Our coastal patrol crews watch for poachers at night from harbours and small launches. They need a battery-powered multirotor drone that carries a thermal camera and travels in a van.

1. We need 100 a year. The cost aim is €7,000 each in parts and labour, without camera, camera mount and on-board computer ("the kit").
2. Payload is 3 kg, kit included. Other loads hang on our clamps, which grip two 12 mm round rails 80 mm apart, with at least 400 mm clear beneath the rails.
3. It must hover for 45 minutes without the kit, and fly in 8 m/s of wind at full weight.
4. Mass without the kit, batteries included: 15 kg at most.
5. Ready to fly, but not counting its propellers, it must fit a 1,050 mm square launch platform. Packed and upright, it must fit 750 x 750 x 800 mm high. One person packs it without tools.
6. The camera is chosen: 66 x 66 x 92 mm, 324 g, four M3 threads on a 44 mm square in one end. It must look 160 degrees to either side, 30 up and 90 down, and stay level through 30 degrees of roll either way, without blur from the rotors.
7. The picture is analysed on board and the result sent over the mobile network.
8. It works in salt spray and rain, from 0 to 40 °C.
9. All drives must stop on one action, at the aircraft or from the pilot's handset, even if the flight computer has hung.
10. It must take a hard landing at three times its take-off weight.
11. Batteries are changed by hand between flights.
12. Crews must tell nose from tail by day, and see the aircraft at night.

We are a small metalworking firm. No single tool may cost more than €5,000, and two people with hand tools do the final assembly.

# The design

**What the limits add up to**

1. I plan on 13.6 kg without the kit and 3 kg of payload: 16.6 kg, or 163 N. Gusts need reserve, so I ask for twice that thrust. Four motors of 85 N give 340 N.
2. A hard landing puts 3 x 163 / 2 = 244 N on each of two legs.
3. Full thrust bends an arm at its folding joint with 85 N x 0.282 m = 24 N m.

**Staying up for 45 minutes on a small platform**

4. Hover power falls with disc area. Four 28 inch propellers sweep 1.58 m². At 133 N the ideal power is 133^1.5 / √(2 x 1.225 x 1.58) = 780 W, or 1,200 W at 65% overall efficiency. Forty-five minutes takes 900 Wh. With 22 inch propellers it would take about 1,150 Wh, and heavier batteries.
5. Six rotors could offer some cover for a failed motor. With the same disc area and 80 mm between tips, their motors would stand on a 1,320 mm circle, too wide for the platform, and two more drives would cost money. Four stand on a circle of about 1,120 mm. A failed rotor brings the aircraft down, perhaps onto people, so its handbook forbids flying over them; the camera can watch from one side.
6. Two 44.4 V, 11 Ah packs in parallel hold 977 Wh. At full weight a hover draws about 1,200 x (16.6/13.6)^1.5 / 44.4 = 36 A, so one pack can hold it through its 45 A plug.
7. The motors drive directly. Hovering at full weight takes 2.8 x 41/85 = 1.35 N m each, against 2 N m rated and 2.8 N m peak. Peak current is about 30 A; the controllers are rated at 60 A.

**One body for arms, legs and packs**

8. The body is an open X-shaped tub, 74 mm deep, sand cast in A356. Milling it from solid would start with a 373 x 373 x 74 mm block of about 28 kg. A die-casting tool breaks the tooling limit. Walls are 3.2 mm, the floor 2.8 mm and the machined root ends 8 mm. Draft is 1.2 degrees.
9. A 2 mm sheet plate closes the rim around a 256 x 300 mm hatch. A formed 2 mm ASA canopy covers the packs, held by four captive hand screws. Two pins let it on one way only.

**Arms that fold but cannot sag**

10. Arms could fold up about level pins, but then thrust would turn the hinge and only the latch would resist. I use upright pins. The arms swing 130 degrees around the body.
11. A swing bolt with a star knob draws broad faces together, so no pin clearance is left as play. The knob takes 1.5 N m by hand. Its locking insert uses up about 0.3 N m, and with the rest an M5 bolt pulls about 1.2 / (0.2 x 0.005) = 1,200 N. Acting 28.5 mm below the joint's top edge, that resists 34 N m against 24. Dry stainless, at 0.3 instead of 0.2, would leave 23 N m and let the faces part, so thread and seat must be greased and the pull measured. The knob sinks 2 mm into a seat, so a slightly slack one cannot swing out. There is no latch sensor; the crew checks four knobs. A forgotten one could let an arm swing with its rotor turning, so a switch at each latch must block starting until its knob is home. The arm's cable has no cores left for it, so the cable's thickness and slack must be checked again.
12. Two nested disc springs load the hinge's plastic flanges with 1,100 N. Their friction, about 2 x 0.1 x 1,100 x 0.006 = 1.3 N m, steadies a folded arm.
13. The arm is a 25 x 45 x 1.5 mm tube in 6063. Stress at its inner end is 85 x 257 / 2,400 = 9 MPa; a 16 x 34 mm controller must fit inside, so strength does not set its size.
14. Blades turn on 6 mm shoulder screws between thrust washers and fold inward along the arm.

**A steady camera**

15. Three hollow-shaft motors, 0.15 N m each, turn pan, roll and tilt.
   - Pan: about 0.7 kg with a radius of gyration under 70 mm, brought to 90 deg/s in 0.1 s, needs at most 0.7 x 0.07² x 15.7 = 0.054 N m.
   - Roll: the camera sits 16 mm off the axis and gives 0.05 N m, opposed by the tilt motor on the other side.
   - Tilt: its axis passes through the camera's middle; acceleration takes about 0.004 N m.
16. The gimbal stands on four silicone balls of 1.15 N/mm, in compression. With 0.8 kg that gives √(4,600/0.8)/2π = 12 Hz, against about 43 Hz from the rotors. Hung from the balls, it could drop if they tore; here its plate would settle on the plate below.

**Legs, rails and the stop**

17. Each leg is a 20 x 17 mm carbon tube, splayed to a 500 mm track. In the hard landing it sees 244 N x 118 mm / 375 mm³ = 77 MPa at its socket. A clamp and a cross screw hold it.
18. Two 12 mm rails hang 80 mm apart. The 56 mm wide computer fits between them and comes out downward.
19. A button under the tail and the handset receiver's own output each switch off the transistors that feed the four drives. Neither signal passes through the flight controller. Fed only through that controller, the receiver would die with it and silence the handset's stop, so it has its own 5 V lead from a regulator. The controller's supply serves as its second input.

**Cables and salt water**

20. One jacketed 7.5 mm cable crosses each joint. It is gripped in the arm and slides through a greased seal. A hairpin in the hull gives an estimated 60 mm of slack where folding takes 53; this is to be tested.
21. Tip caps, arm tubes and root blocks have 4 mm drains. The aluminium parts we make are painted or anodised, and the hull breathes through membrane vents.

**Making 100 a year**

- Sand cast, then machined: frame.
- Milled 6061: root blocks, arm fittings, motor seats, hubs, leg sockets.
- Turned: hinge pins, leg inserts, skid tees.
- Laser-cut 5052, bent where needed: top plate, tray, deck, hub plates, gimbal plates and brackets. Rail hangers are cut from 8 mm 6061.
- Cut flat: gaskets, pads and cable grips.
- Sawn: arm tubes, rails, foam skid pads.
- Formed over one tool: canopy.
- Printed: tip caps in ASA; dome, beacon foot and bumpers in PA12.
- Etched and soldered: power board.
- Bought: motors, controllers, blades, packs, carbon tubes, camera, gimbal motors, electronics, latch hardware.

**Assembly and service**

1. Fit antenna sockets, gimbal socket, stop button, leg sockets, computer and rails to the frame.
2. Build the gimbal downward from its plate, plug it in and fix it with four screws from below.
3. Bolt on the root blocks; build the arms and pin them.
4. Fit tray and power board, plug in the arms, then add the deck.
5. Close the top plate; add gasket, legs and antennas.
6. Strap in the packs with the stop latched, close the canopy, and fit the propellers after checking motor direction.

In service, packs lift out by loops, and a controller comes out once the tip cap, the motor seat and its own two screws are removed and its cable freed.

**Check against the brief**

1. Cost: not costed. The cast frame, sheet parts, hand-worked folds and bought drives serve it. Before release, parts and labour must be priced against €7,000, and the frame's pattern and the canopy's tool against €5,000 each.
2. Payload: met, with 340 N of thrust for 163 N. Rails: met, with 476 mm clear under their hangers. Antennas outside the rails reach down to 380 mm, so wide loads must avoid them.
3. Hover: to be tested. 900 of 977 Wh leaves 8%. Electronics take 1%, and cold or aged packs can lose the rest, so I must size larger ones within the 1.4 kg that the mass limit leaves. With the kit I expect about 39 minutes. Wind: to be tested.
4. Mass: to be weighed; I plan on 13.6 kg.
5. Open: met, about 945 mm square without propellers. Packed: met, about 645 mm square and 721 mm high. No tools: met, five turns per knob.
6. Camera angles: met ahead, 30 up, 90 down, 30 roll, with pan 160 each way. Not met to the sides and rear: at 90 degrees of pan the hull hides all above about 20 degrees, at 160 the rail hangers start to block the view at about 5, and levelling a 30 degree roll uses up the 30 up. The gimbal must hang lower and tilt further. Arms, antennas and legs cross the view to the sides and rear; what they hide must be plotted. Blur: to be tested.
7. On-board analysis and mobile link: computer and LTE modem fitted; to be tested.
8. Salt, rain and heat: to be tested, above all the controllers in closed arms.
9. Stop: not yet met, though button and handset have separate leads and the receiver has its own feed. Both act on the same transistors; if one fails closed, only the flight computer can still stop the drives. So before every start the pilot tries the handset's stop, and the flight controller arms only once the voltage behind them has fallen. Their heat, at 36 A in a hover at full weight and 120 A for seconds, has still to be worked out: too hot, one can fail closed. The button's face lies more than 130 mm below the blades, but the handset remains the safer choice. Whoever stands by the aircraft carries a pocket radio stop, supplied with it and paired with the same receiver, so that nobody reaches under turning blades. The model that follows lacks the latch switches, and cannot be released without them or before that heat is known.
10. Hard landing: to be tested; the cast floor is unproven. The leg's 77 MPa is for a level landing; one on the skids' ends or on one leg must first be worked out against the tubes' strength.
11. Battery change: met, by hand: four canopy screws, straps and plugs.
12. Orange caps mark the nose and green the tail; each arm has a light. Visibility is to be tested.

Final assembly by two people: hand tools do for screws, plugs and glue; canopy posts, ferrules, bushes and dowels must be pressed in beforehand.

design.py (build123d, millimetres) builds the pieces and their assembly, and ends with product, the parts list, where each made piece names the folder of its shop programs. Its other words: bodies: what moves as one, the first standing still; joins: how the copies of a body hold; joints: a tree, each at 0 in the pose drawn; stops: copies that meet at the end of a range; cables: drawn only; order: each copy with the way it comes from, and how far; show: about six seconds of the product at work; carries: the load of its use; yearly: how many are made in a year; spec: the ratings, loads, sizes and flows of such a product; drives: what moves each axis; tools: tool points with their payload; balances: it walks, flies, swims or balances. Part 1 of 4:

FILE: design.py
"""Coastal patrol quadcopter: cast X frame, four folding arms, folding propellers, T legs and a thermal camera on a gimbal. The nose is -Y."""

import functools
import math

from build123d import *


# Frame. Depths count down from its rim.
RIM_Z = 602
FRAME_DEPTH = 74
BELLY_Z = RIM_Z - FRAME_DEPTH
WAIST_X, WAIST_Y = 154, 178  # half width and half length between the roots
ARM_ANGLES = (225, 315, 45, 135)  # the two front arms, then the two rear ones
ROOT_END, ROOT_W = 240, 48
RAMP_START, RAMP_RISE, RAMP_R = 198, 19, 30  # the belly rises to each root's end
BELLY_R = 7.5
WALL, FLOOR, END_WALL = 3.2, 2.8, 8
DRAFT, CAST_STOCK = 1.2, 1.6
CAST_FILLET = 2.2  # inside corners
RIB_YS, RIB_STUB_Y, RIB_T, RIB_H, RIB_FILLET = (-26, 26), 116, 3.6, 15, 2.5  # cross ribs under the tray, RIB_H above the belly
PAD_D, PAD_H, SPOT_D = 12, 4, 14  # seats of screw heads on the floor, PAD_H above the belly
LEG_PAD, LEG_PAD_H, LEG_SPOT_D = 40, 5.5, 9
BOSS_D, RIM_BOSS_D, RIM_BOSS_IN = 11, 8, 5.5
TRAY_THREAD, RIM_THREAD = 8.5, 7.5
RIM_SCREW_AT = 75  # from the middle of each flank
BAY_W, BAY_L, BAY_R, BAY_DEPTH = 94, 58, 12, 26.4  # the gimbal's bay in the belly
LINK_X, SMA_HOLE, PORT_HOLE = -30, 6.5, 18  # the gimbal's socket in the bay's roof; SMA: 1/4-36 bulkhead socket
STOP_Y, STOP_HOLE = 152, 16.5
PLATE_T, PLATE_BREAK = 2, 0.3  # the edges that hands and cables meet are broken
PLATE_SETBACK, CLINCH_HOLE = 0.3, 7.1  # behind the roots' faces; M4 self-clinching standoffs
HATCH_W, HATCH_L, HATCH_R = 256, 300, 45  # opening of the top plate
TONGUE_W, TONGUE_Y, TONGUE_HOLE = 22, -140, 7.2  # it carries the canopy's socket

# Canopy. Rows: height over its flange's underside, half width, front, rear, corner radius.
GASKET_W, GASKET_T, GASKET_SQUEEZED = 5, 5, 3  # very soft closed-cell EPDM foam, ASTM D1056 2A0, 10 kPa at 25%
GASKET_Z = RIM_Z + PLATE_T + (GASKET_SQUEEZED - GASKET_T) / 2  # it is drawn free, in the middle of its gap
CANOPY_Z = RIM_Z + PLATE_T + GASKET_SQUEEZED
CANOPY_T = 2
FLANGE_W, FLANGE_L, FLANGE_R = 292, 336, 9
CANOPY_SKIRT = ((0, 138, -160, 160, 55), (28, 135.5, -157.5, 157.5, 55))
CANOPY_CROWN = (CANOPY_SKIRT[1], (39, 127, -148, 156, 54), (48, 111, -133, 153, 52), (54, 90, -116, 149, 48))
CANOPY_PANEL, PANEL_R = ((54, 72, -104, 78, 36), (65.6, 52, -70, 64, 24)), 10
CROWN_H, PANEL_H = CANOPY_CROWN[-1][0], CANOPY_PANEL[-1][0]
FERRULE_D, FERRULE_H, FERRULE_HOLE, POST_HOLE = 9, 5, 6.4, 7.5  # captive screws in the flange's corners, 15 clear of the skirt
KEY_X, KEY_Y, KEY_D, KEY_L = 112, 160, 5, 10  # two pins at the tail let the canopy on one way only
CANOPY_POST = PLATE_T + GASKET_SQUEEZED  # the screws' ferrules seat on standoffs, which set the gasket's squeeze
VENT_YS, PORT_H, PORT_D, PORT_HOLE_D = (91, 46), 16, 12, 12.2  # in the skirt's -X side
DOME_Y, DOME_WALL, DOME_SCREW_X = 116, 2, 38
DOME_ROWS = ((0, 54, -31, 31, 28), (14, 49, -27, 27, 24), (21, 44, -23, 23, 20), (24, 34, -15, 15, 13))
BEACON_Y, BEACON_W, BEACON_L, BEACON_H, FOOT_H, FOOT_SCREW_X = -10, 70, 28, 30, 18, 26
PILOT_D, PILOT_DEPTH, SCREW_BOSS_D = 2.3, 11, 8  # for 2.9 mm tapping screws
LEAD_HOLE, COLLAR_D, COLLAR_H = 8, 22, 3.4  # for the leads of receiver and beacon
CLIP_X, CLIP_Y, CLIP, CLIP_WAY = 30, -40, (12, 12, 8), (2.4, 4.4)  # it takes the pull of their leads

# Arm joint. X runs outward from the joint's face, Z up from the arm's centre line.
JOINT_R, ARM_Z, DIHEDRAL = 282, 580, 4
BLOCK_L = JOINT_R - ROOT_END
BLOCK_TOP, BLOCK_BOTTOM, BLOCK_R = 24, -33, 5
BLOCK_MID = (BLOCK_TOP + BLOCK_BOTTOM) / 2
BLOCK_BACK, THIN_WALL, LATCH_WALL, POCKET_R = 5, 3, 7, 5.5
SPIGOT_D, SPIGOT_L, CABLE_BORE, SEAL_SQUEEZE = 24, 5, 18, 0.9  # the bore passes an XT60 plug
ARM_CABLE_D, ARM_CABLE_Z = 7.5, -6  # two 12 AWG cores and a signal pair in one polyurethane jacket
GRIP_X, GRIP_T, GRIP_HOLE, GRIP_SLIT = 21, 8, 7, 1  # a rubber block holds it in the arm, and it slides in the root's seal
MOUTH_R = 2  # the pockets' edges, which the folded cable lies on
ROOT_SCREW_Y, ROOT_SCREW_Z = 11.5, 17
DOWEL_Z, DOWEL_D, DOWEL_L, DOWEL_PROUD, DOWEL_FIT = -19, 4, 10, 4, 0.03  # ISO 2338, below the spigot: it clocks the arm
PIN_X, PIN_Y, PIN_D, PIN_PLAY = -12, 33, 8, 0.04
# The pin's head slides in the upper lug. Two disc springs under its nut draw it onto the bushes' flanges, whose friction keeps the arm folded.
PIN_HEAD_D, PIN_HEAD_H, PIN_THREAD, PIN_THREAD_L, PIN_SLOT = 15, 3, 6, 12.5, 1.5  # the head covers the whole flange
PIN_TAKE_UP = 1  # its shank ends so far short of the washer
DISC_D, DISC_HOLE, DISC_T, DISC_CONE, DISC_SQUEEZE = 12.5, 6.2, 0.7, 0.3, 0.2  # DIN 2093 A, drawn free and so far into the nut
HINGE_WASHER = (18, 6.4, 1.6)  # ISO 7093
LUG_R, LUG_T, LUG_PLAY = 10, 6, 0.2  # the play lies under the upper lug
BUSH_D, BUSH_L, BUSH_FLANGE_D, BUSH_FLANGE_T = 10, 7.5, 15, 1
ARM_LUG_R, LUG_WEB = 8, 6  # a web between the arm's lugs bears the springs' pull
ARM_LUG_T = BUSH_L - BUSH_FLANGE_T
ARM_LUG_TOP = BLOCK_TOP - LUG_T - LUG_PLAY - BUSH_FLANGE_T
ARM_LUG_BOTTOM = BLOCK_BOTTOM + LUG_T + BUSH_FLANGE_T
PIN_SEAT = ARM_LUG_TOP + BUSH_FLANGE_T
FOLD, HEEL, HEEL_R = 130, (8, 15), 2  # folded, a flat of the lugs lies on the block's side, so far behind the pin
FITTING_L, FITTING_BOTTOM, FITTING_POCKET, FITTING_BEVEL = 25, -27, 19, (7, 9)
# The latch is a swing bolt: its star knob draws the joint's faces together with 1,200 N, and sinks into a seat that it must leave before the bolt can swing.
LATCH_X, LATCH_OUT, LATCH_REACH, LATCH_FILLET = -10, 7.5, 16, 7.5
LATCH_Y = -ROOT_W / 2 - LATCH_OUT
BOLT_D, BOLT_L, BOLT_THREAD_L, EYE_D, EYE_T = 5, 35, 16, 12, 6  # DIN 444 B
NUT_D, NUT_H, NUT_HUB_D, NUT_HUB_H, NUT_TURNS = 25, 16, 12, 8, 5  # DIN 6336; the turns that free it
FORK_L, FORK_H, FORK_GAP, FORK_BACK = 22, 16.5, 6.5, 6.5  # the gap ends FORK_BACK behind the pin
LATCH_PIN_D, LATCH_PIN_L, LATCH_PIN_GRIP, LATCH_PIN_HEAD = 4.95, 20, 17, (8, 2)  # a solid 5 h11 pin, grooved for a retaining ring
RING_D, RING_GROOVE, RING_T = 9, 4, 0.7  # DIN 6799
LUG_FROM, LUG_H, LUG_SLOT, NUT_SEAT_D, NUT_SEAT_DEPTH = 8, 20, 6, 13, 2  # the fitting's slotted lug
LUG_TO = FITTING_L - FITTING_BEVEL[0]
NUT_X = LUG_TO - NUT_SEAT_DEPTH
LATCH_OPEN = math.degrees(math.atan2(LATCH_REACH - LATCH_OUT, -FORK_BACK) - math.asin(BOLT_D / 2 / math.hypot(LATCH_REACH - LATCH_OUT, FORK_BACK)))

# Arm. X runs along the tube.
TUBE_W, TUBE_H, TUBE_WALL, TUBE_R = 25, 45, 1.5, 2.5
TUBE_END = 256
PLUG_L, PLUG_GAP, PLUG_BORE_W, PLUG_BORE_H = 26, 0.15, 13, 34
PLUG_W, PLUG_H = TUBE_W - 2 * (TUBE_WALL + PLUG_GAP), TUBE_H - 2 * (TUBE_WALL + PLUG_GAP)
PLUG_SCREW_IN, SEAT_SCREW_ZS = 13, (-10, 10)  # the motor's seat is only screwed, so that the controller comes out
BUMPER_L, BUMPER_H, BUMPER_T, BUMPER_X = 30, 38, 2, 42
ESC_X, ESC_L, ESC_W, ESC_H, ESC_SCREW_PITCH = 180, 64, 16, 34, 50
MOTOR_X = 282
SEAT_FLANGE, SEAT_T, SEAT_TOP, SEAT_R = 8, 5, 25.5, 21
SEAT_LEAD_X, SEAT_LEAD_D, SEAT_NOSE_R, SEAT_SHAFT_D = 19, 11, 9, 14
MOTOR_D, MOTOR_H, MOTOR_BASE_D, MOTOR_PCD, PROP_PCD, PROP_SPIGOT = 86, 30, 82, 32, 20, 10
# Tip cap rows: x, bottom, its half width, shoulder, its half width, top, its half width.
CAP_ROWS = ((252, -25.5, 15.5, 27, 23.5, 40, 13), (312, -25.5, 15, 25, 29, 39, 15), (322, -31, 12, 23, 29, 38, 15), (333, -31, 11.5, 22, 28.5, 37, 14),
            (350, -31, 10.5, 21, 26, 34, 12), (364, -8, 10, 20, 22, 31, 11), (375, 12, 9, 21, 15, 30, 9))
CAP_WALL, CAP_R, CAP_RIM, CAP_GAP, CAP_BULKHEAD, CAP_SCREW_Z = 2, 4, 24.5, 0.2, 14, -10
CAP_WELL_D, CAP_WELL_L, CAP_SEAT_D = MOTOR_D + 4, 72, 6.6  # the opening under the motor; the screw heads' seats
LIGHT_X, LIGHT_D, DRAIN_D = 336, 10, 4  # navigation light, and the drains of cap, arm tube and root block
CAP_DRAIN_XS = (269, 325)  # the two low points of the cap's floor on the rising arm
PHASE_LEADS, PHASE_D, BULLET_X, BULLET_D, BULLET_L = ((-3.2, 10), (0, 4), (3.2, -2)), 3, 266, 5.5, 20  # the motor's leads part inside the cap

# Propeller, 28 inch. Blade rows: distance from the pivot, chord, thickness, pitch angle.
BLADE_PIVOT, BLADE_ROOT_R, BLADE_ROOT_T, BLADE_NECK = 24, 10, 5.7, 20
BLADE_ROWS = ((15, 17, 4.4, 0), (32, 24, 5.6, 7), (52, 37, 6, 15), (82, 56, 6, 19), (122, 64, 5.5, 16), (172, 60, 4.5, 12.5),
              (230, 49, 3.5, 10), (285, 35, 2.4, 8), (316, 24, 1.7, 7), (331, 10, 1.2, 7))
# Hub and plate clamp each blade's root between two thrust washers, whose faces carry its lift moment.
THRUST_D, THRUST_HOLE, THRUST_T, HUB_NIP = 20, 6.2, 1.5, 0.04  # the post is shorter than root and washers by the nip
HUB_T, HUB_POST_R, HUB_END_R, HUB_PLATE_T = 5, 13.5, 10, 4
HUB_GAP = BLADE_ROOT_T + 2 * THRUST_T - HUB_NIP
HUB_H = HUB_T + HUB_GAP + HUB_PLATE_T
SHOULDER_D, SHOULDER_L, SHOULDER_THREAD_L, SHOULDER_NECK, PIVOT_HOLE = 6, 16, 9.5, 2.4, 6.1  # ISO 7379; its shoulder ends inside the plate, so that the nut clamps
BLADE_FOLD = 180 - math.degrees(math.asin((HUB_POST_R + BLADE_ROOT_R) / BLADE_PIVOT))
PROP_ANGLES = (90, 0, 90, 0)

# Legs.
LEG_TOP_X, TRACK, SKID_Y = 128, 500, 45
PAD_OD, PAD_L, SKID_L = 36, 200, 490
LEG_D, LEG_BORE, SKID_D, SKID_BORE, BOND_GAP = 20, 17, 16, 14, 0.1
LEG_OUT, LEG_DROP = TRACK / 2 - LEG_TOP_X, BELLY_Z - PAD_OD / 2
LEG_L = math.hypot(LEG_OUT, SKID_Y, LEG_DROP)
LEG_TILT = math.degrees(math.acos(LEG_DROP / LEG_L))
LEG_AZIMUTH = math.degrees(math.atan2(SKID_Y, LEG_OUT))
LEG_RAKE = math.degrees(math.asin(SKID_Y / LEG_L))
SOCKET_W, SOCKET_R, SOCKET_L, SOCKET_DEPTH, SOCKET_PITCH, SOCKET_THREAD = 30, 6, 50, 33, 18, 8
SOCKET_BORE, CROSS_HOLE, CROSS_BELOW = LEG_D + 0.05, 4.2, 7.5  # a cross screw, so far below the tube's end, keeps the skid from turning
CROSS_OFF = -3  # it lies off the middle, so that the leg goes in one way only
LEG_SLEEVE_D, LEG_SLEEVE_FROM, LEG_SLEEVE_TO = 25, 51, 160  # a second tube over the leg's top, measured from the belly
INSERT_L, INSERT_LIP, INSERT_LIP_D = 32, 1.5, 19.8  # it keeps the clamp from crushing the tube
EAR_W, EAR_REACH, EAR_L, EAR_SCREW, EAR_R = 20, 28, 18, 22, 3.2
SLIT_W, SLIT_SAW, SLIT_X, SLIT_IN = 1.5, 63, 36, 10  # the saw's centre ends SLIT_X from the bore and SLIT_IN past its mouth
TEE_D, TEE_UP, TEE_DOWN, TEE_SPIGOT_L, TEE_BORE, TEE_END_R = 24, 14, 13, 30, 11, 5
TEE_SPIGOT_D, TEE_HOLE, TEE_BORE_L = LEG_BORE - 2 * BOND_GAP, SKID_D + BOND_GAP, 26
PLUG_HEAD, PAD_BORE = 3, SKID_D - 1  # the pads are stretched on

# Under the belly.
RAIL_X, RAIL_Z, RAIL_D, RAIL_WALL, RAIL_FROM, RAIL_TO = 40, 487, 12, 1.5, -50, 70
HANGER_YS, HANGER_T, HANGER_TOP, HANGER_R, HANGER_SCREW_X, HANGER_WINDOW = (-38, 62), 8, 34, 11, 25, (36, 26)
COMPUTER_Y, COMPUTER_W, COMPUTER_L, COMPUTER_H, COMPUTER_PITCH, COMPUTER_PORT_Y = 12, 56, 88, 30, (40, 52), 32  # it leaves the rails free for clamps and passes between them
COMPUTER_GRIP, PORT_RING, PORT_RING_Z = 25, (15, 1.5), 1.7  # it is screwed on from below; an O-ring seals its port
ANTENNA_R = 182  # two antennas stand under the roots
ANTENNAS = ((-ANTENNA_R / math.sqrt(2), ANTENNA_R / math.sqrt(2)), (-90, 45), (ANTENNA_R / math.sqrt(2), -ANTENNA_R / math.sqrt(2)), (94, -11))
LTE_ANTENNA_L, CONTROL_ANTENNA_L, CONTROL_ANTENNA_RAKE, TELEMETRY_ANTENNA_L = 110, 124, 14, 146

# Gimbal and camera.
PAN_Y, TILT_Y, CAMERA_Z = -124, -140, 455
# The gimbal's plate stands on four hollow balls, and these on a plate over the bay's mouth. They sink 1.7 under its 0.8 kg: 12 Hz, against the rotors' 40 and 80.
DAMPER_D, DAMPER_H, DAMPER_WALL, DAMPER_NECK, DAMPER_LIP, DAMPER_PITCH = 17, 10.5, 1.2, 8, (11, 1.5), (64, 32)  # as loaded
BAY_PLATE_W, BAY_PLATE_L, BAY_PLATE_T, BAY_PLATE_HOLE, BAY_SCREW_PITCH = 146, 64, 2, 52, (134, 32)
STABILISER_X, STABILISER, STABILISER_PORT_Z, STABILISER_PORT_PITCH = 31, (20, 20, 10), 8, 5  # the gimbal's controller
GIMBAL_PLATE_W, GIMBAL_PLATE_L, GIMBAL_PLATE_T = 84, 50, 2.5
SERVO_D, SERVO_H, SERVO_STATOR_H, SERVO_BORE, STATOR_PCD, ROTOR_PCD = 46, 18, 9, 8, 32, 22
YOKE_T, YOKE_R, YOKE_BACK, YOKE_H = 3, 3, 52, 60
PAN_LEAD_Z, ROLL_LEAD_Y, PLATE_LEAD_X, GIMBAL_LEAD_D, GIMBAL_LEAD_AT = 50, 36, -12, 2, 1.5  # cables and their holes
CAMERA_X, CAMERA_W, CAMERA_SIDE, CAMERA_R = 16, 92, 66, 15
CAMERA_PLATE, CAMERA_PITCH, COUNTERSINK_D = 62, 44, 6.8
LENS_X, LENS_Z, LENS_D, LENS_L = 28, 13, 20, 9
GIMBAL_PLATE_Z = BELLY_Z + DAMPER_H
PAN_ARM_Z = GIMBAL_PLATE_Z - SERVO_H
ROLL_STATOR_Y = TILT_Y + YOKE_BACK + YOKE_T + SERVO_H
CAMERA_FACE_X = CAMERA_X - CAMERA_W / 2
TILT_STATOR_X = CAMERA_FACE_X - YOKE_T - SERVO_H

# Inside the frame
TRAY_T, TRAY_Z = 2, BELLY_Z + RIB_H
TRAY_TOP = TRAY_Z + TRAY_T
PACK_X, PACK_Y, PACK_W, PACK_L, PACK_H, PACK_PLUG_Z = 76, 25, 64, 206, 91, 70  # the plugs stand above the top plate, at the end away from the compass
LOOP_W, LOOP_SPAN, LOOP_H = 20, 52, 16  # the packs' lifting loops
PACK_PAD_T, WINDOW_W, TAB_W, TAB_H, TAB_PAD_H, TAB_PAD_T = 2, 44, 40, 20, 16, 3
TAB_R = 2.5  # the tabs' bend, and the gap that their pads fill
PACK_Z = TRAY_TOP + PACK_PAD_T
TRAY_SCREW_X, TRAY_SCREW_YS = 35, (-68, RIB_STUB_Y)
TRAY_WINDOWS = ((-42, 32), (25, 30), (90, 28))  # y and length, under each pack
STRAP_YS, STRAP_W, STRAP_T = (-8, 58), 20, 1.5
BOARD_Y, BOARD_W, BOARD_L, BOARD_T, BOARD_POST, BOARD_PITCH = 20, 76, 100, 2, 10, (64, 52)
BOARD_R, BOARD_HOLE = 3, 3.2
OUTLET_X, INLET_X, INLET_YS, INLET_HOLE = 23, 4.5, (-44, -35), 4.4  # power outlets, and the holes for the packs' leads
HEADER_Y, FEED_XS, SENSE_X, CUT_X, STOP_HEADER_Y = 18.5, (-28.5, -11.5, 5.5), 21, 29.5, 45  # sockets of the regulators, the sensing, the radio's cut and the stop button
XT60_PITCH, XT60_BACK, XT60_HOLE = 7.2, 7.65, 2.7  # their pins, so far behind the board's edge
BOARD_Z = TRAY_TOP + BOARD_POST
DECK_POST, DECK_POST_YS, DECK_W, DECK_T = 40, (-48, 100), 81, 1.5
DECK_SLOT, DECK_NOTCH = (70, 10), (6, STRAP_W + 10)  # for the board's leads and the straps
DECK_Z = TRAY_TOP + DECK_POST
DECK_TOP = DECK_Z + DECK_T
# Units on the deck: middle, size, pitch of the two screws across X.
RADIO = ((0, -60), (56, 30, 16), 44)
MODEM = ((0, 108), (56, 34, 16), 44)
REGULATOR_XS, REGULATOR_Y, REGULATOR, REGULATOR_PITCH = (-22, 0, 22), 68, (19, 36, 14), 26
AUTOPILOT, GEL_PAD, GEL_PITCH = (46, 68, 22), (12, 12, 6), (30, 52)
RECEIVER = (52, 38, 13)
# Sockets in the units' tops, from their middles
AUTOPILOT_PORTS = {"arm 1": (-17, -27), "pack 1": (-10, -27), "gimbal": (-3.5, -27), "radio": (3.5, -27), "pack 2": (10, -27), "arm 2": (17, -27), "canopy": (0, -15),
                   "arm 4": (-17, 27), "stop": (-3.5, 27), "computer": (3.5, 27), "arm 3": (17, 27), "sense": (17, 12)}
AUTOPILOT_SUPPLIES = {"supply 1": (-10, 27), "supply 2": (10, 27)}
RADIO_PORTS, RADIO_SUPPLIES, RADIO_AERIALS = {"cut": (22, 6), "autopilot": (3.5, 0)}, {"supply": (-22, 6)}, ((20, -6), (10, -6))
MODEM_PORTS, MODEM_SUPPLIES, MODEM_AERIALS = {"computer": (14, 0)}, {"supply": (0, 0)}, ((-20, 6), (-13, 6))
REGULATOR_OUTLETS = {"gimbal": (-4.5, 3), "computer": (4.5, 3)}
SIGNAL_PLUG, SUPPLY_PLUG, SIGNAL_PLUG_H, COAX_D = (5.5, 4), (4.5, 5), 5, 2.4  # neither fits the other's socket
MICRO_PLUG, MICRO_KEY, MICRO_NOSE = (4, 3), (5, 4), 3  # the gimbal's plugs pass its sleeves beside two leads
HARNESS_PLUG, HARNESS_PLUG_H = (10, 7), 6  # of computer and gimbal

LEAD_IN = 0.5  # chamfer of bores and plugs
CLEAR = {3: 3.4, 4: 4.5, 5: 5.5}  # clearance holes
PITCH = {3: 0.5, 4: 0.7, 5: 0.8, 6: 1, 12: 1, 16: 1}
FLIP = Rot(180, 0, 0)
UP, DOWN = (Align.CENTER, Align.CENTER, Align.MIN), (Align.CENTER, Align.CENTER, Align.MAX)


def tan(angle):
    return math.tan(math.radians(angle))


def polar(radius, angle):
    return radius * math.cos(math.radians(angle)), radius * math.sin(math.radians(angle))


def circle_of(diameter, count, start=0):
    return [polar(diameter / 2, start + k * 360 / count) for k in range(count)]


def corners(width, length, x=0, y=0):
    return [(x + i * width / 2, y + j * length / 2) for j in (-1, 1) for i in (-1, 1)]


def both_sides(x, ys):
    return [(side * x, y) for y in ys for side in (-1, 1)]


def facing(origin, normal, x_dir=None):
    """A place whose Z points along normal."""
    return (Plane(origin, x_dir, normal) if x_dir else Plane(origin, z_dir=normal)).location


def beside(x, y, z=0):
    """A screw's place in the side of an arm."""
    return facing((x, y, z), (0, math.copysign(1, y), 0), (1, 0, 0))


def blind_thread(size, depth):
    """A tapped hole down from each current location, drilled three pitches deeper."""
    Cylinder(size / 2, depth, align=DOWN, mode=Mode.SUBTRACT)
    Cylinder((size - PITCH[size]) / 2, depth + 3 * PITCH[size], align=DOWN, mode=Mode.SUBTRACT)


def bore(diameter, depth):
    """A hole down from each current location."""
    Cylinder(diameter / 2, depth, align=DOWN, mode=Mode.SUBTRACT)


def lead_in(diameter):
    """The chamfer of a bore's mouth at each current location."""
    Cone(diameter / 2, diameter / 2 + LEAD_IN, LEAD_IN, align=DOWN, mode=Mode.SUBTRACT)


# Each flank is one arc from root to root.
ROOT_FAR, ROOT_NEAR = (ROOT_END + ROOT_W / 2) / math.sqrt(2), (ROOT_END - ROOT_W / 2) / math.sqrt(2)
FLANKS = [(angle, waist, ((ROOT_FAR - waist) ** 2 + ROOT_NEAR**2) / (2 * (ROOT_FAR - waist))) for angle, waist in ((0, WAIST_X), (90, WAIST_Y), (180, WAIST_X), (270, WAIST_Y))]
RIM_BOSSES = [tuple(Vector(waist + r - math.sqrt((r + RIM_BOSS_IN) ** 2 - RIM_SCREW_AT**2), side * RIM_SCREW_AT).rotate(Axis.Z, angle))[:2] for angle, waist, r in FLANKS for side in (-1, 1)]
PLATE_SCREWS = RIM_BOSSES + [polar(ROOT_END - END_WALL / 2, angle) for angle in ARM_ANGLES]
CANOPY_SCREWS = corners(FLANGE_W - 2 * FLANGE_R, FLANGE_L - 2 * FLANGE_R)
KEY_PINS = both_sides(KEY_X, [KEY_Y])
TRAY_SCREWS = both_sides(TRAY_SCREW_X, TRAY_SCREW_YS)
DECK_POSTS = both_sides(TRAY_SCREW_X, DECK_POST_YS)
BOARD_POSTS = corners(*BOARD_PITCH, y=BOARD_Y)
HANGER_SCREWS = both_sides(HANGER_SCREW_X, HANGER_YS)
COMPUTER_SCREWS = corners(*COMPUTER_PITCH, y=COMPUTER_Y)
COMPUTER_PORT = (0, COMPUTER_Y + COMPUTER_PORT_Y)
DAMPERS, BAY_SCREWS = corners(*DAMPER_PITCH, y=PAN_Y), corners(*BAY_SCREW_PITCH, y=PAN_Y)
INLETS = both_sides(INLET_X, INLET_YS)
LEG_MOUNTS = [Pos(-LEG_TOP_X, 0) * Rot(0, 0, 180 - LEG_AZIMUTH), Pos(LEG_TOP_X, 0) * Rot(0, 0, LEG_AZIMUTH)]
LEG_SCREWS = [tuple((mount * Pos(x, y)).position)[:2] for mount in LEG_MOUNTS for x, y in corners(SOCKET_PITCH, SOCKET_PITCH)]
ROOT_SCREWS = corners(2 * ROOT_SCREW_Y, 2 * ROOT_SCREW_Z)
ROOT_FACES = [facing((*polar(ROOT_END, angle), ARM_Z + BLOCK_MID - RIM_Z), (*polar(1, angle), 0), (*polar(1, angle + 90), 0)) for angle in ARM_ANGLES]
SKIRT_LEAN = math.degrees(math.atan2(CANOPY_SKIRT[0][1] - CANOPY_SKIRT[1][1], CANOPY_SKIRT[1][0]))
SKIRT_PORTS = [Pos(PORT_H * tan(SKIRT_LEAN) - CANOPY_SKIRT[0][1], y, PORT_H) * Rot(0, SKIRT_LEAN - 90, 0) for y in VENT_YS]
DOME_SCREWS, FOOT_SCREWS = both_sides(DOME_SCREW_X, [DOME_Y]), both_sides(FOOT_SCREW_X, [BEACON_Y])
CANOPY_HOLES = ((CANOPY_SCREWS, FERRULE_HOLE, CANOPY_T), (KEY_PINS, CLEAR[KEY_D], CANOPY_T), (DOME_SCREWS, CLEAR[3], CROWN_H), (FOOT_SCREWS, CLEAR[3], PANEL_H),
                ([(0, DOME_Y)], LEAD_HOLE, CROWN_H), ([(0, BEACON_Y)], LEAD_HOLE, PANEL_H + COLLAR_H))
UNIT_SCREWS = [*both_sides(RADIO[2] / 2, [RADIO[0][1]]), *both_sides(MODEM[2] / 2, [MODEM[0][1]]), *[(x, REGULATOR_Y + side * REGULATOR_PITCH / 2) for x in REGULATOR_XS for side in (-1, 1)]]
BLOCK_DRAIN = (BLOCK_BACK - BLOCK_L + DRAIN_D, 0)
STATOR_SCREWS, ROTOR_SCREWS = circle_of(STATOR_PCD, 3), circle_of(ROTOR_PCD, 3)
MOTOR_SCREWS, HUB_SCREWS = circle_of(MOTOR_PCD, 4, 45), circle_of(PROP_PCD, 4, 45)
BLADE_PIVOTS = both_sides(BLADE_PIVOT, [0])
BUSH_SEATS = [Pos(PIN_X, PIN_Y, ARM_LUG_TOP), Pos(PIN_X, PIN_Y, ARM_LUG_BOTTOM) * FLIP]
ALONG_ARM = Rot(0, -DIHEDRAL, 0)
ALONG_LEG = Rot(0, -LEG_TILT, 0)
SOCKET_SEAT = Rot(0, LEG_TILT, 0)
CLAMP_SCREW = facing((EAR_SCREW, -EAR_W / 2, EAR_L / 2 - SOCKET_L), (0, -1, 0))
TUBE_TOP = SOCKET_DEPTH - SOCKET_L - INSERT_LIP
CROSS_SCREW = facing((CROSS_OFF, -SOCKET_W / 2, TUBE_TOP - CROSS_BELOW), (0, -1, 0))
ESC_Y = (ESC_W - TUBE_W) / 2 + TUBE_R
PLUG_SCREW_XS = (FITTING_L + PLUG_SCREW_IN, TUBE_END - PLUG_SCREW_IN)
TUBE_SCREWS = [beside(PLUG_SCREW_XS[0], -TUBE_W / 2), *[beside(PLUG_SCREW_XS[1], side * TUBE_W / 2, z) for side in (-1, 1) for z in SEAT_SCREW_ZS]]
BUMPER_SEAT = beside(PLUG_SCREW_XS[0], TUBE_W / 2)
TUBE_HOLES = [*TUBE_SCREWS, BUMPER_SEAT, *[Pos(ESC_X + side * ESC_SCREW_PITCH / 2, ESC_Y, -TUBE_H / 2) * FLIP for side in (-1, 1)]]
TUBE_DRAIN = Pos(FITTING_L + PLUG_L + DRAIN_D, 0, -TUBE_H / 2) * FLIP  # at the tube's low point: it keeps salt water off the bonded plug
CAP_SCREW_X = TUBE_END + SEAT_FLANGE / 2
CAP_SCREW_Y = TUBE_W / 2 + 4


# Frame and covers


def frame_hull(inset, floor, reach):
    """The frame's drafted body from the cast rim down to floor: its outside, or the room in it."""
    depth = CAST_STOCK - floor
    slope = RAMP_RISE / (ROOT_END - RAMP_START)
    foot = RAMP_START + (floor + FRAME_DEPTH - inset * math.hypot(1, slope)) / slope
    with BuildPart() as hull:
        with BuildSketch(Plane.XY.offset(CAST_STOCK)):
            Rectangle(2 * reach, 2 * reach, rotation=45)
        extrude(amount=-depth, taper=DRAFT)
        for angle, waist, radius in FLANKS:
            with Locations(Rot(0, 0, angle) * Pos(waist + radius, 0, CAST_STOCK)):
                top = radius + inset - CAST_STOCK * tan(DRAFT)
                Cone(top + depth * tan(DRAFT), top, depth, align=DOWN, mode=Mode.SUBTRACT)
        for angle in ARM_ANGLES:
            with BuildSketch(Plane((0, 0, floor), (*polar(1, angle), 0), (*polar(1, angle - 90), 0))) as ramp:
                Polygon((foot - 20, 0), (foot - 20, -5), (foot + 70, -5), (foot + 70, 70 * slope), (foot, 0), align=None)
                fillet(ramp.vertices().sort_by_distance((foot, 0))[0], RAMP_R - inset)
            extrude(amount=2 * ROOT_W + 20, both=True, mode=Mode.SUBTRACT)
        below_rim = hull.edges() - hull.faces().sort_by(Axis.Z)[-1].edges()
        flank_edges = [edge for face in hull.faces().filter_by(GeomType.CONE) for edge in face.edges() if edge in below_rim]
        fillet([edge for edge in flank_edges if edge.bounding_box().size.Z < 1.5 * RAMP_RISE], BELLY_R - inset)
    return hull.part


def bay_body(grow):
    """The gimbal's bay from under the belly up, or the bulge that it makes in the floor."""
    with BuildPart() as bay:
        with BuildSketch(Plane.XY.offset(-FRAME_DEPTH - CAST_STOCK)), Locations((0, PAN_Y)):
            RectangleRounded(BAY_W + 2 * grow, BAY_L + 2 * grow, BAY_R + grow)
        extrude(amount=CAST_STOCK + BAY_DEPTH + grow, taper=2 * DRAFT)
        fillet(bay.faces().sort_by(Axis.Z)[-1].edges(), 2 + grow)
    return bay.part


def cast_bosses(places, diameter, foot, top):
    """Drafted bosses, diameter across at their top."""
    with Locations(*[(x, y, top) for x, y in places]):
        Cone(diameter / 2 + (top - foot) * tan(DRAFT), diameter / 2, top - foot, align=DOWN)


def sharp_edges(room):
    """The sharp edges of a core below the rim, which would be sharp inside corners of the casting."""
    sides = {}
    for face in room.faces():
        for edge in face.edges():
            sides.setdefault(edge, []).append(face)
    for edge, faces in sides.items():
        middle = edge.position_at(0.5)
        one, other = faces[0].normal_at(middle), faces[-1].normal_at(middle)
        if one.get_angle(other) > 20 and middle.Z < 0 and not room.is_inside(middle + (one - other).normalized() * 0.2):
            yield edge


@functools.cache
def frame_outside():
    """The cast frame's outside, with stock on rim, belly and root ends."""
    with BuildPart() as outside:
        add(frame_hull(0, -FRAME_DEPTH - CAST_STOCK, ROOT_END + 2 * CAST_STOCK))
        add(bay_body(0), mode=Mode.SUBTRACT)
    return outside.part


@functools.cache
def frame_room():
    """The room in it, which its core leaves, with stock on ribs and seats."""
    belly, floor = -FRAME_DEPTH, FLOOR - FRAME_DEPTH
    rib_top = belly + RIB_H + CAST_STOCK
    with BuildSketch() as rib:
        Trapezoid(RIB_T + 2 * RIB_H * tan(DRAFT), RIB_H, 90 - DRAFT, align=(Align.CENTER, Align.MAX))
        with Locations((0, floor - rib_top)):
            Rectangle(3 * RIB_T, 2, align=(Align.CENTER, Align.MAX))
        fillet(rib.vertices().group_by(Axis.Y)[1].sort_by(Axis.X)[1:3], RIB_FILLET)
    with BuildPart() as inner:  # what stands in the room
        for y in (*RIB_YS, RIB_STUB_Y):
            extrude(Pos(0, y, rib_top) * Plane.YZ.location * rib.sketch, amount=ROOT_FAR, both=True)
        with Locations((0, RIB_STUB_Y, rib_top)):
            Box(2 * TRAY_SCREW_X, 4 * RIB_T, 2 * RIB_H, align=DOWN, mode=Mode.SUBTRACT)  # the cables' way to the rear
        cast_bosses(TRAY_SCREWS, BOSS_D, belly + 1, rib_top)
        cast_bosses(RIM_BOSSES, RIM_BOSS_D, belly + 3, CAST_STOCK)
        cast_bosses([*HANGER_SCREWS, *COMPUTER_SCREWS, *BAY_SCREWS, *ANTENNAS], PAD_D, belly + 1, belly + PAD_H + CAST_STOCK)
        with BuildSketch(Plane.XY.offset(belly + 1)), Locations(*both_sides(LEG_TOP_X + LEG_PAD / 2, [0])):
            Rectangle(2 * LEG_PAD, RIB_YS[1] - RIB_YS[0])  # the legs' pads reach from rib to rib and to the wall
        extrude(amount=LEG_PAD_H + CAST_STOCK - 1, taper=5 * DRAFT)
        add(bay_body(WALL))
    with BuildPart() as room:
        add(frame_hull(WALL, floor, ROOT_END - END_WALL))
        add(inner.part, mode=Mode.SUBTRACT)
        fillet([edge for edge in sharp_edges(room.part) if min(math.dist(tuple(edge.center())[:2], boss) for boss in RIM_BOSSES) > RIM_BOSS_D + 1], CAST_FILLET)
    return room.part


def make_frame():
    belly = -FRAME_DEPTH
    with BuildPart() as frame:
        add(frame_outside())
        add(frame_room(), mode=Mode.SUBTRACT)
        with BuildSketch():
            Rectangle(2 * ROOT_END, 2 * ROOT_END, rotation=45)
        extrude(amount=belly, mode=Mode.INTERSECT)
        with BuildSketch(Plane.XY.offset(belly + RIB_H)), Locations(*[(0, y) for y in (*RIB_YS, RIB_STUB_Y)]):
            SlotCenterToCenter(2 * PACK_X + PACK_W, SPOT_D)  # the tray's seat
        extrude(amount=2 * CAST_STOCK, mode=Mode.SUBTRACT)
        for places, diameter, height in ((TRAY_SCREWS, SPOT_D, RIB_H), ([*HANGER_SCREWS, *ANTENNAS], SPOT_D, PAD_H), (LEG_SCREWS, LEG_SPOT_D, LEG_PAD_H)):
            with Locations(*[(x, y, belly + height) for x, y in places]):
                Cylinder(diameter / 2, 2 * CAST_STOCK, align=UP, mode=Mode.SUBTRACT)
        for places, diameter in (([*HANGER_SCREWS, *LEG_SCREWS], CLEAR[4]), ([*COMPUTER_SCREWS, *BAY_SCREWS], 3), (ANTENNAS, SMA_HOLE), ([COMPUTER_PORT], PORT_HOLE),
                                 ([(LINK_X, PAN_Y)], PORT_HOLE_D), ([(0, STOP_Y)], STOP_HOLE)):
            with Locations(*[(x, y, belly) for x, y in places]):
                Cylinder(diameter / 2, BAY_DEPTH + 2 * WALL, align=UP, mode=Mode.SUBTRACT)
        with Locations(Pos(*COMPUTER_PORT, belly) * FLIP):
            lead_in(PORT_HOLE)
        with Locations(*[(x, y, belly + RIB_H) for x, y in TRAY_SCREWS]):
            blind_thread(4, TRAY_THREAD)
        with Locations(*PLATE_SCREWS):
            blind_thread(3, RIM_THREAD)
        with Locations(*ROOT_FACES):
            bore(SPIGOT_D, END_WALL + 3)
            lead_in(SPIGOT_D)
            with Locations(*ROOT_SCREWS):
                bore(5, END_WALL + 3)
            with Locations((0, DOWEL_Z)):
                bore(DOWEL_D, END_WALL + 3)
    return frame.part


def top_plate_outline():
    with BuildSketch() as outline:
        Rectangle(2 * (ROOT_END - PLATE_SETBACK), 2 * (ROOT_END - PLATE_SETBACK), rotation=45)
        for angle, waist, radius in FLANKS:
            with Locations(Rot(0, 0, angle) * Pos(waist + radius, 0)):
                Circle(radius, mode=Mode.SUBTRACT)
        RectangleRounded(HATCH_W, HATCH_L, HATCH_R, mode=Mode.SUBTRACT)
        with Locations((0, TONGUE_Y - TONGUE_W / 2)):
            SlotCenterToCenter(TONGUE_W, TONGUE_W, rotation=90)
        for places, diameter in ((PLATE_SCREWS + KEY_PINS, CLEAR[3]), (CANOPY_SCREWS, CLINCH_HOLE), ([(0, TONGUE_Y)], TONGUE_HOLE)):
            with Locations(*places):
                Circle(diameter / 2, mode=Mode.SUBTRACT)
    return outline.sketch


def make_top_plate():
    with BuildPart() as plate:
        extrude(top_plate_outline(), amount=PLATE_T)
        sides = plate.faces().filter_by(Axis.Z)
        outlines_and_hatch = [wire for face in sides for wire in (face.outer_wire(), face.inner_wires().sort_by(SortBy.LENGTH)[-1])]
        chamfer([edge for wire in outlines_and_hatch for edge in wire.edges()], PLATE_BREAK)
    return plate.part


def make_canopy_gasket():
    """A narrow band under the canopy's skirt, located by an eye round each post."""
    _, half, front, rear, corner = CANOPY_SKIRT[0]
    width, length, radius = 2 * (half - CANOPY_T), rear - front - 2 * CANOPY_T, corner - CANOPY_T
    with BuildPart() as gasket:
        with BuildSketch():
            RectangleRounded(width + 2 * GASKET_W, length + 2 * GASKET_W, radius + GASKET_W)
            for x, y in CANOPY_SCREWS[:2]:
                Rectangle(2 * math.hypot(x, y), GASKET_W, rotation=math.degrees(math.atan2(y, x)))
            RectangleRounded(width, length, radius, mode=Mode.SUBTRACT)
            with Locations(*CANOPY_SCREWS):
                Circle(POST_HOLE / 2 + GASKET_W)
                Circle(POST_HOLE / 2, mode=Mode.SUBTRACT)
        extrude(amount=GASKET_T)
    return gasket.part


def lofted(rows, edge=0):
    """A body through rounded rectangles: height, half width, front, rear, corner radius. Its top is rounded by edge."""
    with BuildPart() as body:
        for z, half, front, rear, radius in rows:
            with BuildSketch(Plane.XY.offset(z)), Locations((0, (front + rear) / 2)):
                RectangleRounded(2 * half, rear - front, radius)
        loft()
        if edge:
            fillet(body.faces().sort_by(Axis.Z)[-1].edges(), edge)
    return body.part


def inside(rows, wall, drops):
    """The rows of the room under a shell: each lies lower by its drop, and as far in as leaves the wall."""
    room = []
    for k, (row, drop) in enumerate(zip(rows, drops)):
        low, high = rows[max(k - 1, 0)], rows[min(k + 1, len(rows) - 1)]
        slopes = [abs(high[i] - low[i]) / (high[0] - low[0]) for i in (1, 2, 3)]
        side, front, rear = (wall * math.hypot(1, slope) - drop * slope for slope in slopes)
        room.append((row[0] - drop, row[1] - side, row[2] + front, row[3] - rear, row[4] - side))
    return room


def drip_collar(wall):
    """It keeps water from the beacon's lead hole."""
    with Locations((0, BEACON_Y, PANEL_H - wall)):
        foot = COLLAR_D / 2 - wall * tan(22.5)
        Cone(foot, foot - COLLAR_H, COLLAR_H, align=UP)


@functools.cache
def canopy_room():
    """The canopy's inside, which is the shape of its forming tool."""
    drops = [CANOPY_T * share for share in (0.3, 0.7, 0.9, 1)]
    skirt = inside(CANOPY_SKIRT, CANOPY_T, (0, drops[0]))
    with BuildPart() as room:
        add(lofted(skirt))
        add(lofted([skirt[1], *inside(CANOPY_CROWN, CANOPY_T, drops)[1:]]))
        add(lofted(inside(CANOPY_PANEL, CANOPY_T, (CANOPY_T, CANOPY_T)), PANEL_R - CANOPY_T))
        drip_collar(CANOPY_T)
    return room.part


def make_canopy():
    with BuildPart() as canopy:
        with BuildSketch():
            RectangleRounded(FLANGE_W, FLANGE_L, FLANGE_R)
        extrude(amount=CANOPY_T)
        for body in (lofted(CANOPY_SKIRT), lofted(CANOPY_CROWN), lofted(CANOPY_PANEL, PANEL_R)):
            add(body)
        drip_collar(0)
        add(canopy_room(), mode=Mode.SUBTRACT)
        for places, diameter, top in CANOPY_HOLES:
            with Locations(*[(x, y, top) for x, y in places]):
                bore(diameter, 2 * CANOPY_T)
        with Locations(*SKIRT_PORTS):
            Cylinder(PORT_HOLE_D / 2, 4 * CANOPY_T, mode=Mode.SUBTRACT)
    return canopy.part


def make_receiver_dome():
    with BuildPart() as room:
        add(lofted(inside(DOME_ROWS, DOME_WALL, [DOME_WALL * share for share in (0, 0.4, 0.8, 1)])))
        with Locations(*both_sides(DOME_SCREW_X, [0])):
            Cylinder(SCREW_BOSS_D / 2, DOME_ROWS[-1][0], align=UP, mode=Mode.SUBTRACT)
    with BuildPart() as dome:
        add(lofted(DOME_ROWS))
        add(room.part, mode=Mode.SUBTRACT)
        with Locations(*both_sides(DOME_SCREW_X, [0])):
            Cylinder(PILOT_D / 2, PILOT_DEPTH, align=UP, mode=Mode.SUBTRACT)
    return dome.part


def make_beacon_foot():
    with BuildPart() as foot:
        with BuildSketch():
            RectangleRounded(BEACON_W, BEACON_L, 3)
        extrude(amount=FOOT_H)
        with BuildSketch():
            RectangleRounded(2 * FOOT_SCREW_X - SCREW_BOSS_D, BEACON_L - 2 * DOME_WALL, DOME_WALL)  # hollow
        extrude(amount=FOOT_H - DOME_WALL, mode=Mode.SUBTRACT)
        Cylinder(LEAD_HOLE / 2, FOOT_H, align=UP, mode=Mode.SUBTRACT)
        with Locations(*both_sides(FOOT_SCREW_X, [0])):
            Cylinder(PILOT_D / 2, PILOT_DEPTH, align=UP, mode=Mode.SUBTRACT)
    return foot.part


# Arm


def joint_pocket(bottom, depth):
    """The hollow behind a joint face, with a rounded mouth. It leaves a thick wall on the latch's side."""
    width, height, middle = ROOT_W - LATCH_WALL - THIN_WALL, BLOCK_TOP - bottom - 2 * THIN_WALL, ((LATCH_WALL - THIN_WALL) / 2, (BLOCK_TOP + bottom) / 2)
    with BuildPart() as wall:
        with BuildSketch(Plane.YZ), Locations(middle):
            Rectangle(2 * width, 2 * height)
            RectangleRounded(width, height, POCKET_R, mode=Mode.SUBTRACT)
        extrude(amount=depth)
        fillet(min(wall.faces().filter_by(Axis.X), key=lambda face: abs(face.center().X)).inner_wires()[0].edges(), MOUTH_R)
    with BuildPart() as pocket:
        with BuildSketch(Plane.YZ), Locations(middle):
            Rectangle(width + 2 * THIN_WALL, height + 2 * THIN_WALL)
        extrude(amount=depth)
        add(wall.part, mode=Mode.SUBTRACT)
    return pocket.part


def round_end(centre, radius, *points):
    """The outline that wraps a circle and some corners: straight flanks, tangent to the circle."""
    with BuildSketch() as outline:
        touch = []
        for (x, y), side in ((points[0], -1), (points[-1], 1)):
            reach = Vector(x, y) - Vector(centre)
            touch.append(Vector(centre) + (reach.normalized() * radius).rotate(Axis.Z, side * math.degrees(math.acos(radius / reach.length))))
        Polygon(centre, tuple(touch[0])[:2], *points, tuple(touch[1])[:2], align=None)
        with Locations(centre):
            Circle(radius)
    return outline.sketch


def latch_slot(floor, width, start, end):
    """A round-bottomed slot along X on the latch's side, open outward from floor."""
    with BuildPart() as slot:
        with BuildSketch(Plane.YZ.offset(start)), Locations((floor - LATCH_REACH, BLOCK_MID)):
            SlotOverall(2 * LATCH_REACH, width)
        extrude(amount=end - start)
    return slot.part


def make_root_block():
    half = ROOT_W / 2
    with BuildPart() as block:
        with Locations((-BLOCK_L / 2, 0, BLOCK_MID)):
            Box(BLOCK_L, ROOT_W, BLOCK_TOP - BLOCK_BOTTOM)
        fillet(block.edges().filter_by(Axis.X).group_by(Axis.Y)[0], BLOCK_R)
        for z in (BLOCK_BOTTOM, BLOCK_TOP - LUG_T):
            extrude(Pos(0, 0, z) * round_end((PIN_X, PIN_Y), LUG_R, (-BLOCK_L, half), (0, half)), amount=LUG_T)
        with BuildSketch(Plane.XY.offset(BLOCK_MID)) as fork:
            Polygon((-BLOCK_L, 0), (-BLOCK_L, -half), (-FORK_L, -half), (-FORK_L, -half - LATCH_REACH), (0, -half - LATCH_REACH), (0, 0), align=None)
            fillet(fork.vertices().sort_by_distance((-FORK_L, -half))[0], LATCH_FILLET)
            fillet(fork.vertices().group_by(Axis.Y)[0], 3)
        extrude(amount=FORK_H / 2, both=True)
        add(latch_slot(LATCH_Y + EYE_D / 2 + FORK_GAP / 2, FORK_GAP, LATCH_X - FORK_BACK, 0), mode=Mode.SUBTRACT)
        with Locations(facing((-BLOCK_L, 0, BLOCK_MID), (-1, 0, 0))):
            Cylinder(SPIGOT_D / 2 - 0.03, SPIGOT_L, align=UP)
        chamfer(block.edges().group_by(Axis.X)[0], LEAD_IN)
        add(joint_pocket(BLOCK_BOTTOM, BLOCK_BACK - BLOCK_L), mode=Mode.SUBTRACT)
        with Locations(facing((0, 0, BLOCK_MID), (1, 0, 0), (0, 1, 0))):
            bore(CABLE_BORE, BLOCK_L + SPIGOT_L)
            with Locations(*ROOT_SCREWS):
                bore(CLEAR[5], BLOCK_L)
        with Locations(facing((-BLOCK_L, 0, BLOCK_MID + DOWEL_Z), (-1, 0, 0))):
            bore(DOWEL_D + DOWEL_FIT, BLOCK_BACK)
            lead_in(DOWEL_D + DOWEL_FIT)
        with Locations((PIN_X, PIN_Y, BLOCK_TOP)):
            bore(PIN_D, BLOCK_TOP - BLOCK_BOTTOM)
            bore(PIN_HEAD_D, LUG_T)
            lead_in(PIN_HEAD_D)
        with Locations((LATCH_X, LATCH_Y, BLOCK_MID + FORK_H / 2)):
            bore(BOLT_D, FORK_H)
        with Locations(Pos(*BLOCK_DRAIN, BLOCK_BOTTOM) * FLIP):
            bore(DRAIN_D, THIN_WALL)
    return block.part


def tube_plug(shoulder, tip):
    """What goes into an end of the arm tube."""
    with BuildPart() as plug:
        with BuildSketch(Plane.YZ.offset(shoulder)):
            RectangleRounded(PLUG_W, PLUG_H, 1)
        extrude(amount=tip - shoulder)
        chamfer(plug.faces().sort_by_distance((tip, 0, 0))[0].edges(), LEAD_IN)
    return plug.part


def plug_holes(start, end, screw_x, screw_zs):
    """The cables' way through a plug, and the threads across it."""
    with BuildPart() as holes:
        with BuildSketch(Plane.YZ.offset(start)):
            RectangleRounded(PLUG_BORE_W, PLUG_BORE_H, POCKET_R)
        extrude(amount=end - start)
        with Locations(*[(screw_x, 0, z) for z in screw_zs]):
            Cylinder(1.5, TUBE_W, rotation=(90, 0, 0))
    return holes.part

def make_arm_fitting():
    half, edge = ROOT_W / 2, PIN_Y - ARM_LUG_R
    bevel = (FITTING_L + FITTING_BEVEL[0], 2 * FITTING_BEVEL[1] - half)
    heel = [tuple(Vector(PIN_X, PIN_Y) + Vector(-back, half - PIN_Y).rotate(Axis.Z, -FOLD))[:2] for back in HEEL[::-1]]
    with BuildSketch() as lug:
        add(round_end((PIN_X, PIN_Y), ARM_LUG_R, (0, edge), (0, half), (FITTING_L - 2, half), (FITTING_L - 2, edge), *heel))
        fillet(lug.vertices().sort_by_distance(heel[0])[0], HEEL_R)
    with BuildPart() as lugs:
        extrude(Pos(0, 0, ARM_LUG_BOTTOM) * lug.sketch, amount=ARM_LUG_TOP - ARM_LUG_BOTTOM, dir=(0, 0, 1))
        with BuildSketch(Plane.XZ), Locations((LUG_WEB / 2, (ARM_LUG_TOP + ARM_LUG_BOTTOM) / 2)), GridLocations(2 * FITTING_L + LUG_WEB, 1, 2, 1):
            RectangleRounded(2 * FITTING_L, ARM_LUG_TOP - ARM_LUG_BOTTOM - 2 * ARM_LUG_T, POCKET_R)  # the gaps on both sides of the web
        extrude(amount=-2 * PIN_Y, mode=Mode.SUBTRACT)
    with BuildPart() as fitting:
        with BuildSketch(Plane.XY.offset(FITTING_BOTTOM)):
            Polygon((0, -half), (LUG_TO, -half), bevel, (bevel[0], half), (0, half), align=None)
        extrude(amount=BLOCK_TOP - FITTING_BOTTOM)
        with BuildSketch(Plane.XY.offset(BLOCK_MID)) as latch_lug:
            Polygon((0, 0), (0, -half), (LUG_FROM, -half), (LUG_FROM, -half - LATCH_REACH), (LUG_TO, -half - LATCH_REACH), (LUG_TO, -half), bevel, align=None)
            fillet([latch_lug.vertices().sort_by_distance((x, -half))[0] for x in (LUG_FROM, LUG_TO)], LATCH_FILLET)
            fillet(latch_lug.vertices().group_by(Axis.Y)[0], 1)
        extrude(amount=LUG_H / 2, both=True)
        add(latch_slot(LATCH_Y + BOLT_D / 2, LUG_SLOT, 0, LUG_TO), mode=Mode.SUBTRACT)
        add(lugs.part)
        split(bisect_by=Plane(ALONG_ARM * Plane.YZ.offset(FITTING_L).location), keep=Keep.BOTTOM)  # the tube's shoulder
        add(ALONG_ARM * tube_plug(FITTING_L, FITTING_L + PLUG_L))
        add([joint_pocket(FITTING_BOTTOM, FITTING_POCKET), ALONG_ARM * plug_holes(FITTING_POCKET - 3, FITTING_L + PLUG_L, PLUG_SCREW_XS[0], [0])], mode=Mode.SUBTRACT)
        with Locations((PIN_X, PIN_Y, BLOCK_TOP)):
            bore(BUSH_D, BLOCK_TOP - BLOCK_BOTTOM)
        with Locations(*BUSH_SEATS):
            lead_in(BUSH_D)
        with Locations(facing((NUT_X, LATCH_Y, BLOCK_MID), (1, 0, 0))):
            Cylinder(NUT_SEAT_D / 2, 2 * NUT_SEAT_DEPTH, align=UP, mode=Mode.SUBTRACT)
    return fitting.part


PIN_SHANK, PIN_TOP = PIN_SEAT - BLOCK_BOTTOM - PIN_TAKE_UP, BLOCK_TOP - PIN_SEAT + PIN_HEAD_H


def make_hinge_pin():
    """Z = 0 is its head's underside, which lies on the upper bush."""
    with BuildPart() as pin:
        Cylinder((PIN_HEAD_D - PIN_PLAY) / 2, PIN_TOP, align=UP)
        chamfer(pin.edges().group_by(Axis.Z)[-1], LEAD_IN)
        Cylinder((PIN_D - PIN_PLAY) / 2, PIN_SHANK, align=DOWN)
        chamfer(pin.edges().group_by(Axis.Z)[0], LEAD_IN)
        Cylinder(PIN_THREAD / 2, PIN_SHANK + PIN_THREAD_L, align=DOWN)
        chamfer(pin.edges().group_by(Axis.Z)[0], LEAD_IN)
        with Locations((0, 0, PIN_TOP)):
            Box(PIN_HEAD_D, PIN_SLOT, PIN_HEAD_H / 2, align=DOWN, mode=Mode.SUBTRACT)
    return pin.part


def make_cable_grip():
    """It is opened at its slit and laid round the arm's cable. The slit lies at the bottom and drains the arm."""
    with BuildPart() as grip:
        with BuildSketch():
            RectangleRounded(PLUG_BORE_W, PLUG_BORE_H, POCKET_R)
            with Locations((0, ARM_CABLE_Z)):
                Circle(GRIP_HOLE / 2, mode=Mode.SUBTRACT)
                Rectangle(GRIP_SLIT, PLUG_BORE_H, align=(Align.CENTER, Align.MAX), mode=Mode.SUBTRACT)
        extrude(amount=GRIP_T)
    return grip.part


def make_arm_tube():
    with BuildPart() as tube:
        with BuildSketch(Plane.YZ.offset(FITTING_L)):
            RectangleRounded(TUBE_W, TUBE_H, TUBE_R)
            RectangleRounded(TUBE_W - 2 * TUBE_WALL, TUBE_H - 2 * TUBE_WALL, TUBE_R - TUBE_WALL, mode=Mode.SUBTRACT)
        extrude(amount=TUBE_END - FITTING_L)
        with Locations(*TUBE_HOLES):
            bore(CLEAR[3], TUBE_WALL)
        with Locations(TUBE_DRAIN):
            bore(DRAIN_D, TUBE_WALL)
    return tube.part


def make_bumper():
    with BuildPart() as bumper:
        with BuildSketch(), Locations((BUMPER_X - PLUG_SCREW_XS[0], 0)):
            RectangleRounded(BUMPER_L, BUMPER_H, 4)
        extrude(amount=BUMPER_T)
        chamfer(bumper.faces().sort_by(Axis.Z)[-1].edges(), 0.6)
        Cylinder(CLEAR[3] / 2, BUMPER_T, align=UP, mode=Mode.SUBTRACT)
    return bumper.part


def make_motor_seat():
    nose = (MOTOR_X + SEAT_LEAD_X, 0)
    with BuildSketch() as platform:
        add(round_end((MOTOR_X, 0), SEAT_R, (TUBE_END, TUBE_W / 2), (TUBE_END, -TUBE_W / 2)))
        flank = math.degrees(math.acos((SEAT_R - SEAT_NOSE_R) / SEAT_LEAD_X))
        Polygon(*[(x + polar(radius, side * flank)[0], polar(radius, side * flank)[1]) for x, radius, side in
                  ((MOTOR_X, SEAT_R, -1), (nose[0], SEAT_NOSE_R, -1), (nose[0], SEAT_NOSE_R, 1), (MOTOR_X, SEAT_R, 1))], align=None)
        with Locations(nose):
            Circle(SEAT_NOSE_R)
    with BuildPart() as seat:
        extrude(Pos(0, 0, SEAT_TOP) * platform.sketch, amount=SEAT_T, dir=(0, 0, -1))
        with Locations((TUBE_END + SEAT_FLANGE / 2, 0, SEAT_TOP)):
            Box(SEAT_FLANGE, TUBE_W, SEAT_TOP + TUBE_H / 2, align=DOWN)
        add(tube_plug(TUBE_END, TUBE_END - PLUG_L))
        add(plug_holes(TUBE_END - PLUG_L, TUBE_END + SEAT_FLANGE, PLUG_SCREW_XS[1], SEAT_SCREW_ZS), mode=Mode.SUBTRACT)
        with Locations((CAP_SCREW_X, 0, CAP_SCREW_Z)):
            Cylinder(1.5, TUBE_W, rotation=(90, 0, 0), mode=Mode.SUBTRACT)
        with Locations((MOTOR_X, 0, SEAT_TOP)):
            bore(SEAT_SHAFT_D, SEAT_T)
            with Locations(*MOTOR_SCREWS):
                bore(CLEAR[4], SEAT_T)
            with Locations((SEAT_LEAD_X, 0)):
                bore(SEAT_LEAD_D, SEAT_T)
    return seat.part


def cap_body(rows, wall=0):
    """Through shield-shaped sections, or through those of the room that leaves wall."""
    with BuildPart() as body:
        for x, bottom, keel, shoulder, half, top, ridge in rows:
            with BuildSketch(Plane.YZ.offset(x)) as section:
                Polygon((-keel, bottom), (keel, bottom), (half, shoulder), (ridge, top), (-ridge, top), (-half, shoulder), align=None)
                if wall:
                    offset(amount=-wall, kind=Kind.INTERSECTION)
                fillet(section.vertices(), CAP_R - wall)
        loft(ruled=True)
    return body.part


def make_tip_cap():
    start = CAP_ROWS[0][0]
    chin = [(x - CAP_WALL, *rest) for x, *rest in CAP_ROWS[-3:]]  # the steep chin keeps its wall
    with BuildPart() as room:
        add(cap_body([*CAP_ROWS[:-3], *chin], CAP_WALL))
        split(bisect_by=Plane.YZ.offset(start + CAP_BULKHEAD))
    with BuildPart() as cap:
        add(cap_body(CAP_ROWS))
        add(room.part, mode=Mode.SUBTRACT)
        with Locations((MOTOR_X, 0, CAP_RIM)):  # open under the motor
            Cylinder(CAP_WELL_D / 2, MOTOR_H, align=UP, mode=Mode.SUBTRACT)
            Box(CAP_WELL_L, MOTOR_D, MOTOR_H, align=UP, mode=Mode.SUBTRACT)
        with Locations((start, 0, -TUBE_H / 2 - CAP_GAP)):  # the bulkhead straddles tube and seat
            Box(2 * CAP_BULKHEAD + 2, TUBE_W + 2 * CAP_GAP, 2 * TUBE_H, align=UP, mode=Mode.SUBTRACT)
        with Locations((start, 0, SEAT_TOP - SEAT_T - 1)):
            Box(2 * CAP_BULKHEAD + 2, 2 * SEAT_R - 3, SEAT_T, align=UP, mode=Mode.SUBTRACT)
        for side in (-1, 1):
            with Locations(facing((CAP_SCREW_X, side * CAP_SCREW_Y, CAP_SCREW_Z), (0, side, 0))):
                Cylinder(CAP_SEAT_D / 2, CAP_BULKHEAD, align=UP, mode=Mode.SUBTRACT)
                bore(CLEAR[3], CAP_SCREW_Y)
        with Locations((LIGHT_X, 0, CAP_ROWS[3][1])):
            Cylinder(LIGHT_D / 2 + 0.1, 2 * CAP_WALL + 1, mode=Mode.SUBTRACT)
        with Locations(*[(x, 0, row[1]) for x, row in zip(CAP_DRAIN_XS, (CAP_ROWS[0], CAP_ROWS[2]))]):
            Cylinder(DRAIN_D / 2, 2 * CAP_WALL + 1, mode=Mode.SUBTRACT)
    return cap.part


def hub_outline():
    flank = math.degrees(math.acos((HUB_POST_R + 1 - HUB_END_R) / BLADE_PIVOT))
    (a, b), (c, d) = polar(HUB_POST_R + 1, flank), polar(HUB_END_R, flank)
    c += BLADE_PIVOT
    with BuildSketch() as outline:
        Polygon((-c, -d), (-a, -b), (a, -b), (c, -d), (c, d), (a, b), (-a, b), (-c, d), align=None)
        Circle(HUB_POST_R + 1)
        with Locations(*BLADE_PIVOTS):
            Circle(HUB_END_R)
        with Locations(*HUB_SCREWS):
            Circle(CLEAR[3] / 2, mode=Mode.SUBTRACT)
        Circle(PROP_SPIGOT / 2, mode=Mode.SUBTRACT)
    return outline.sketch
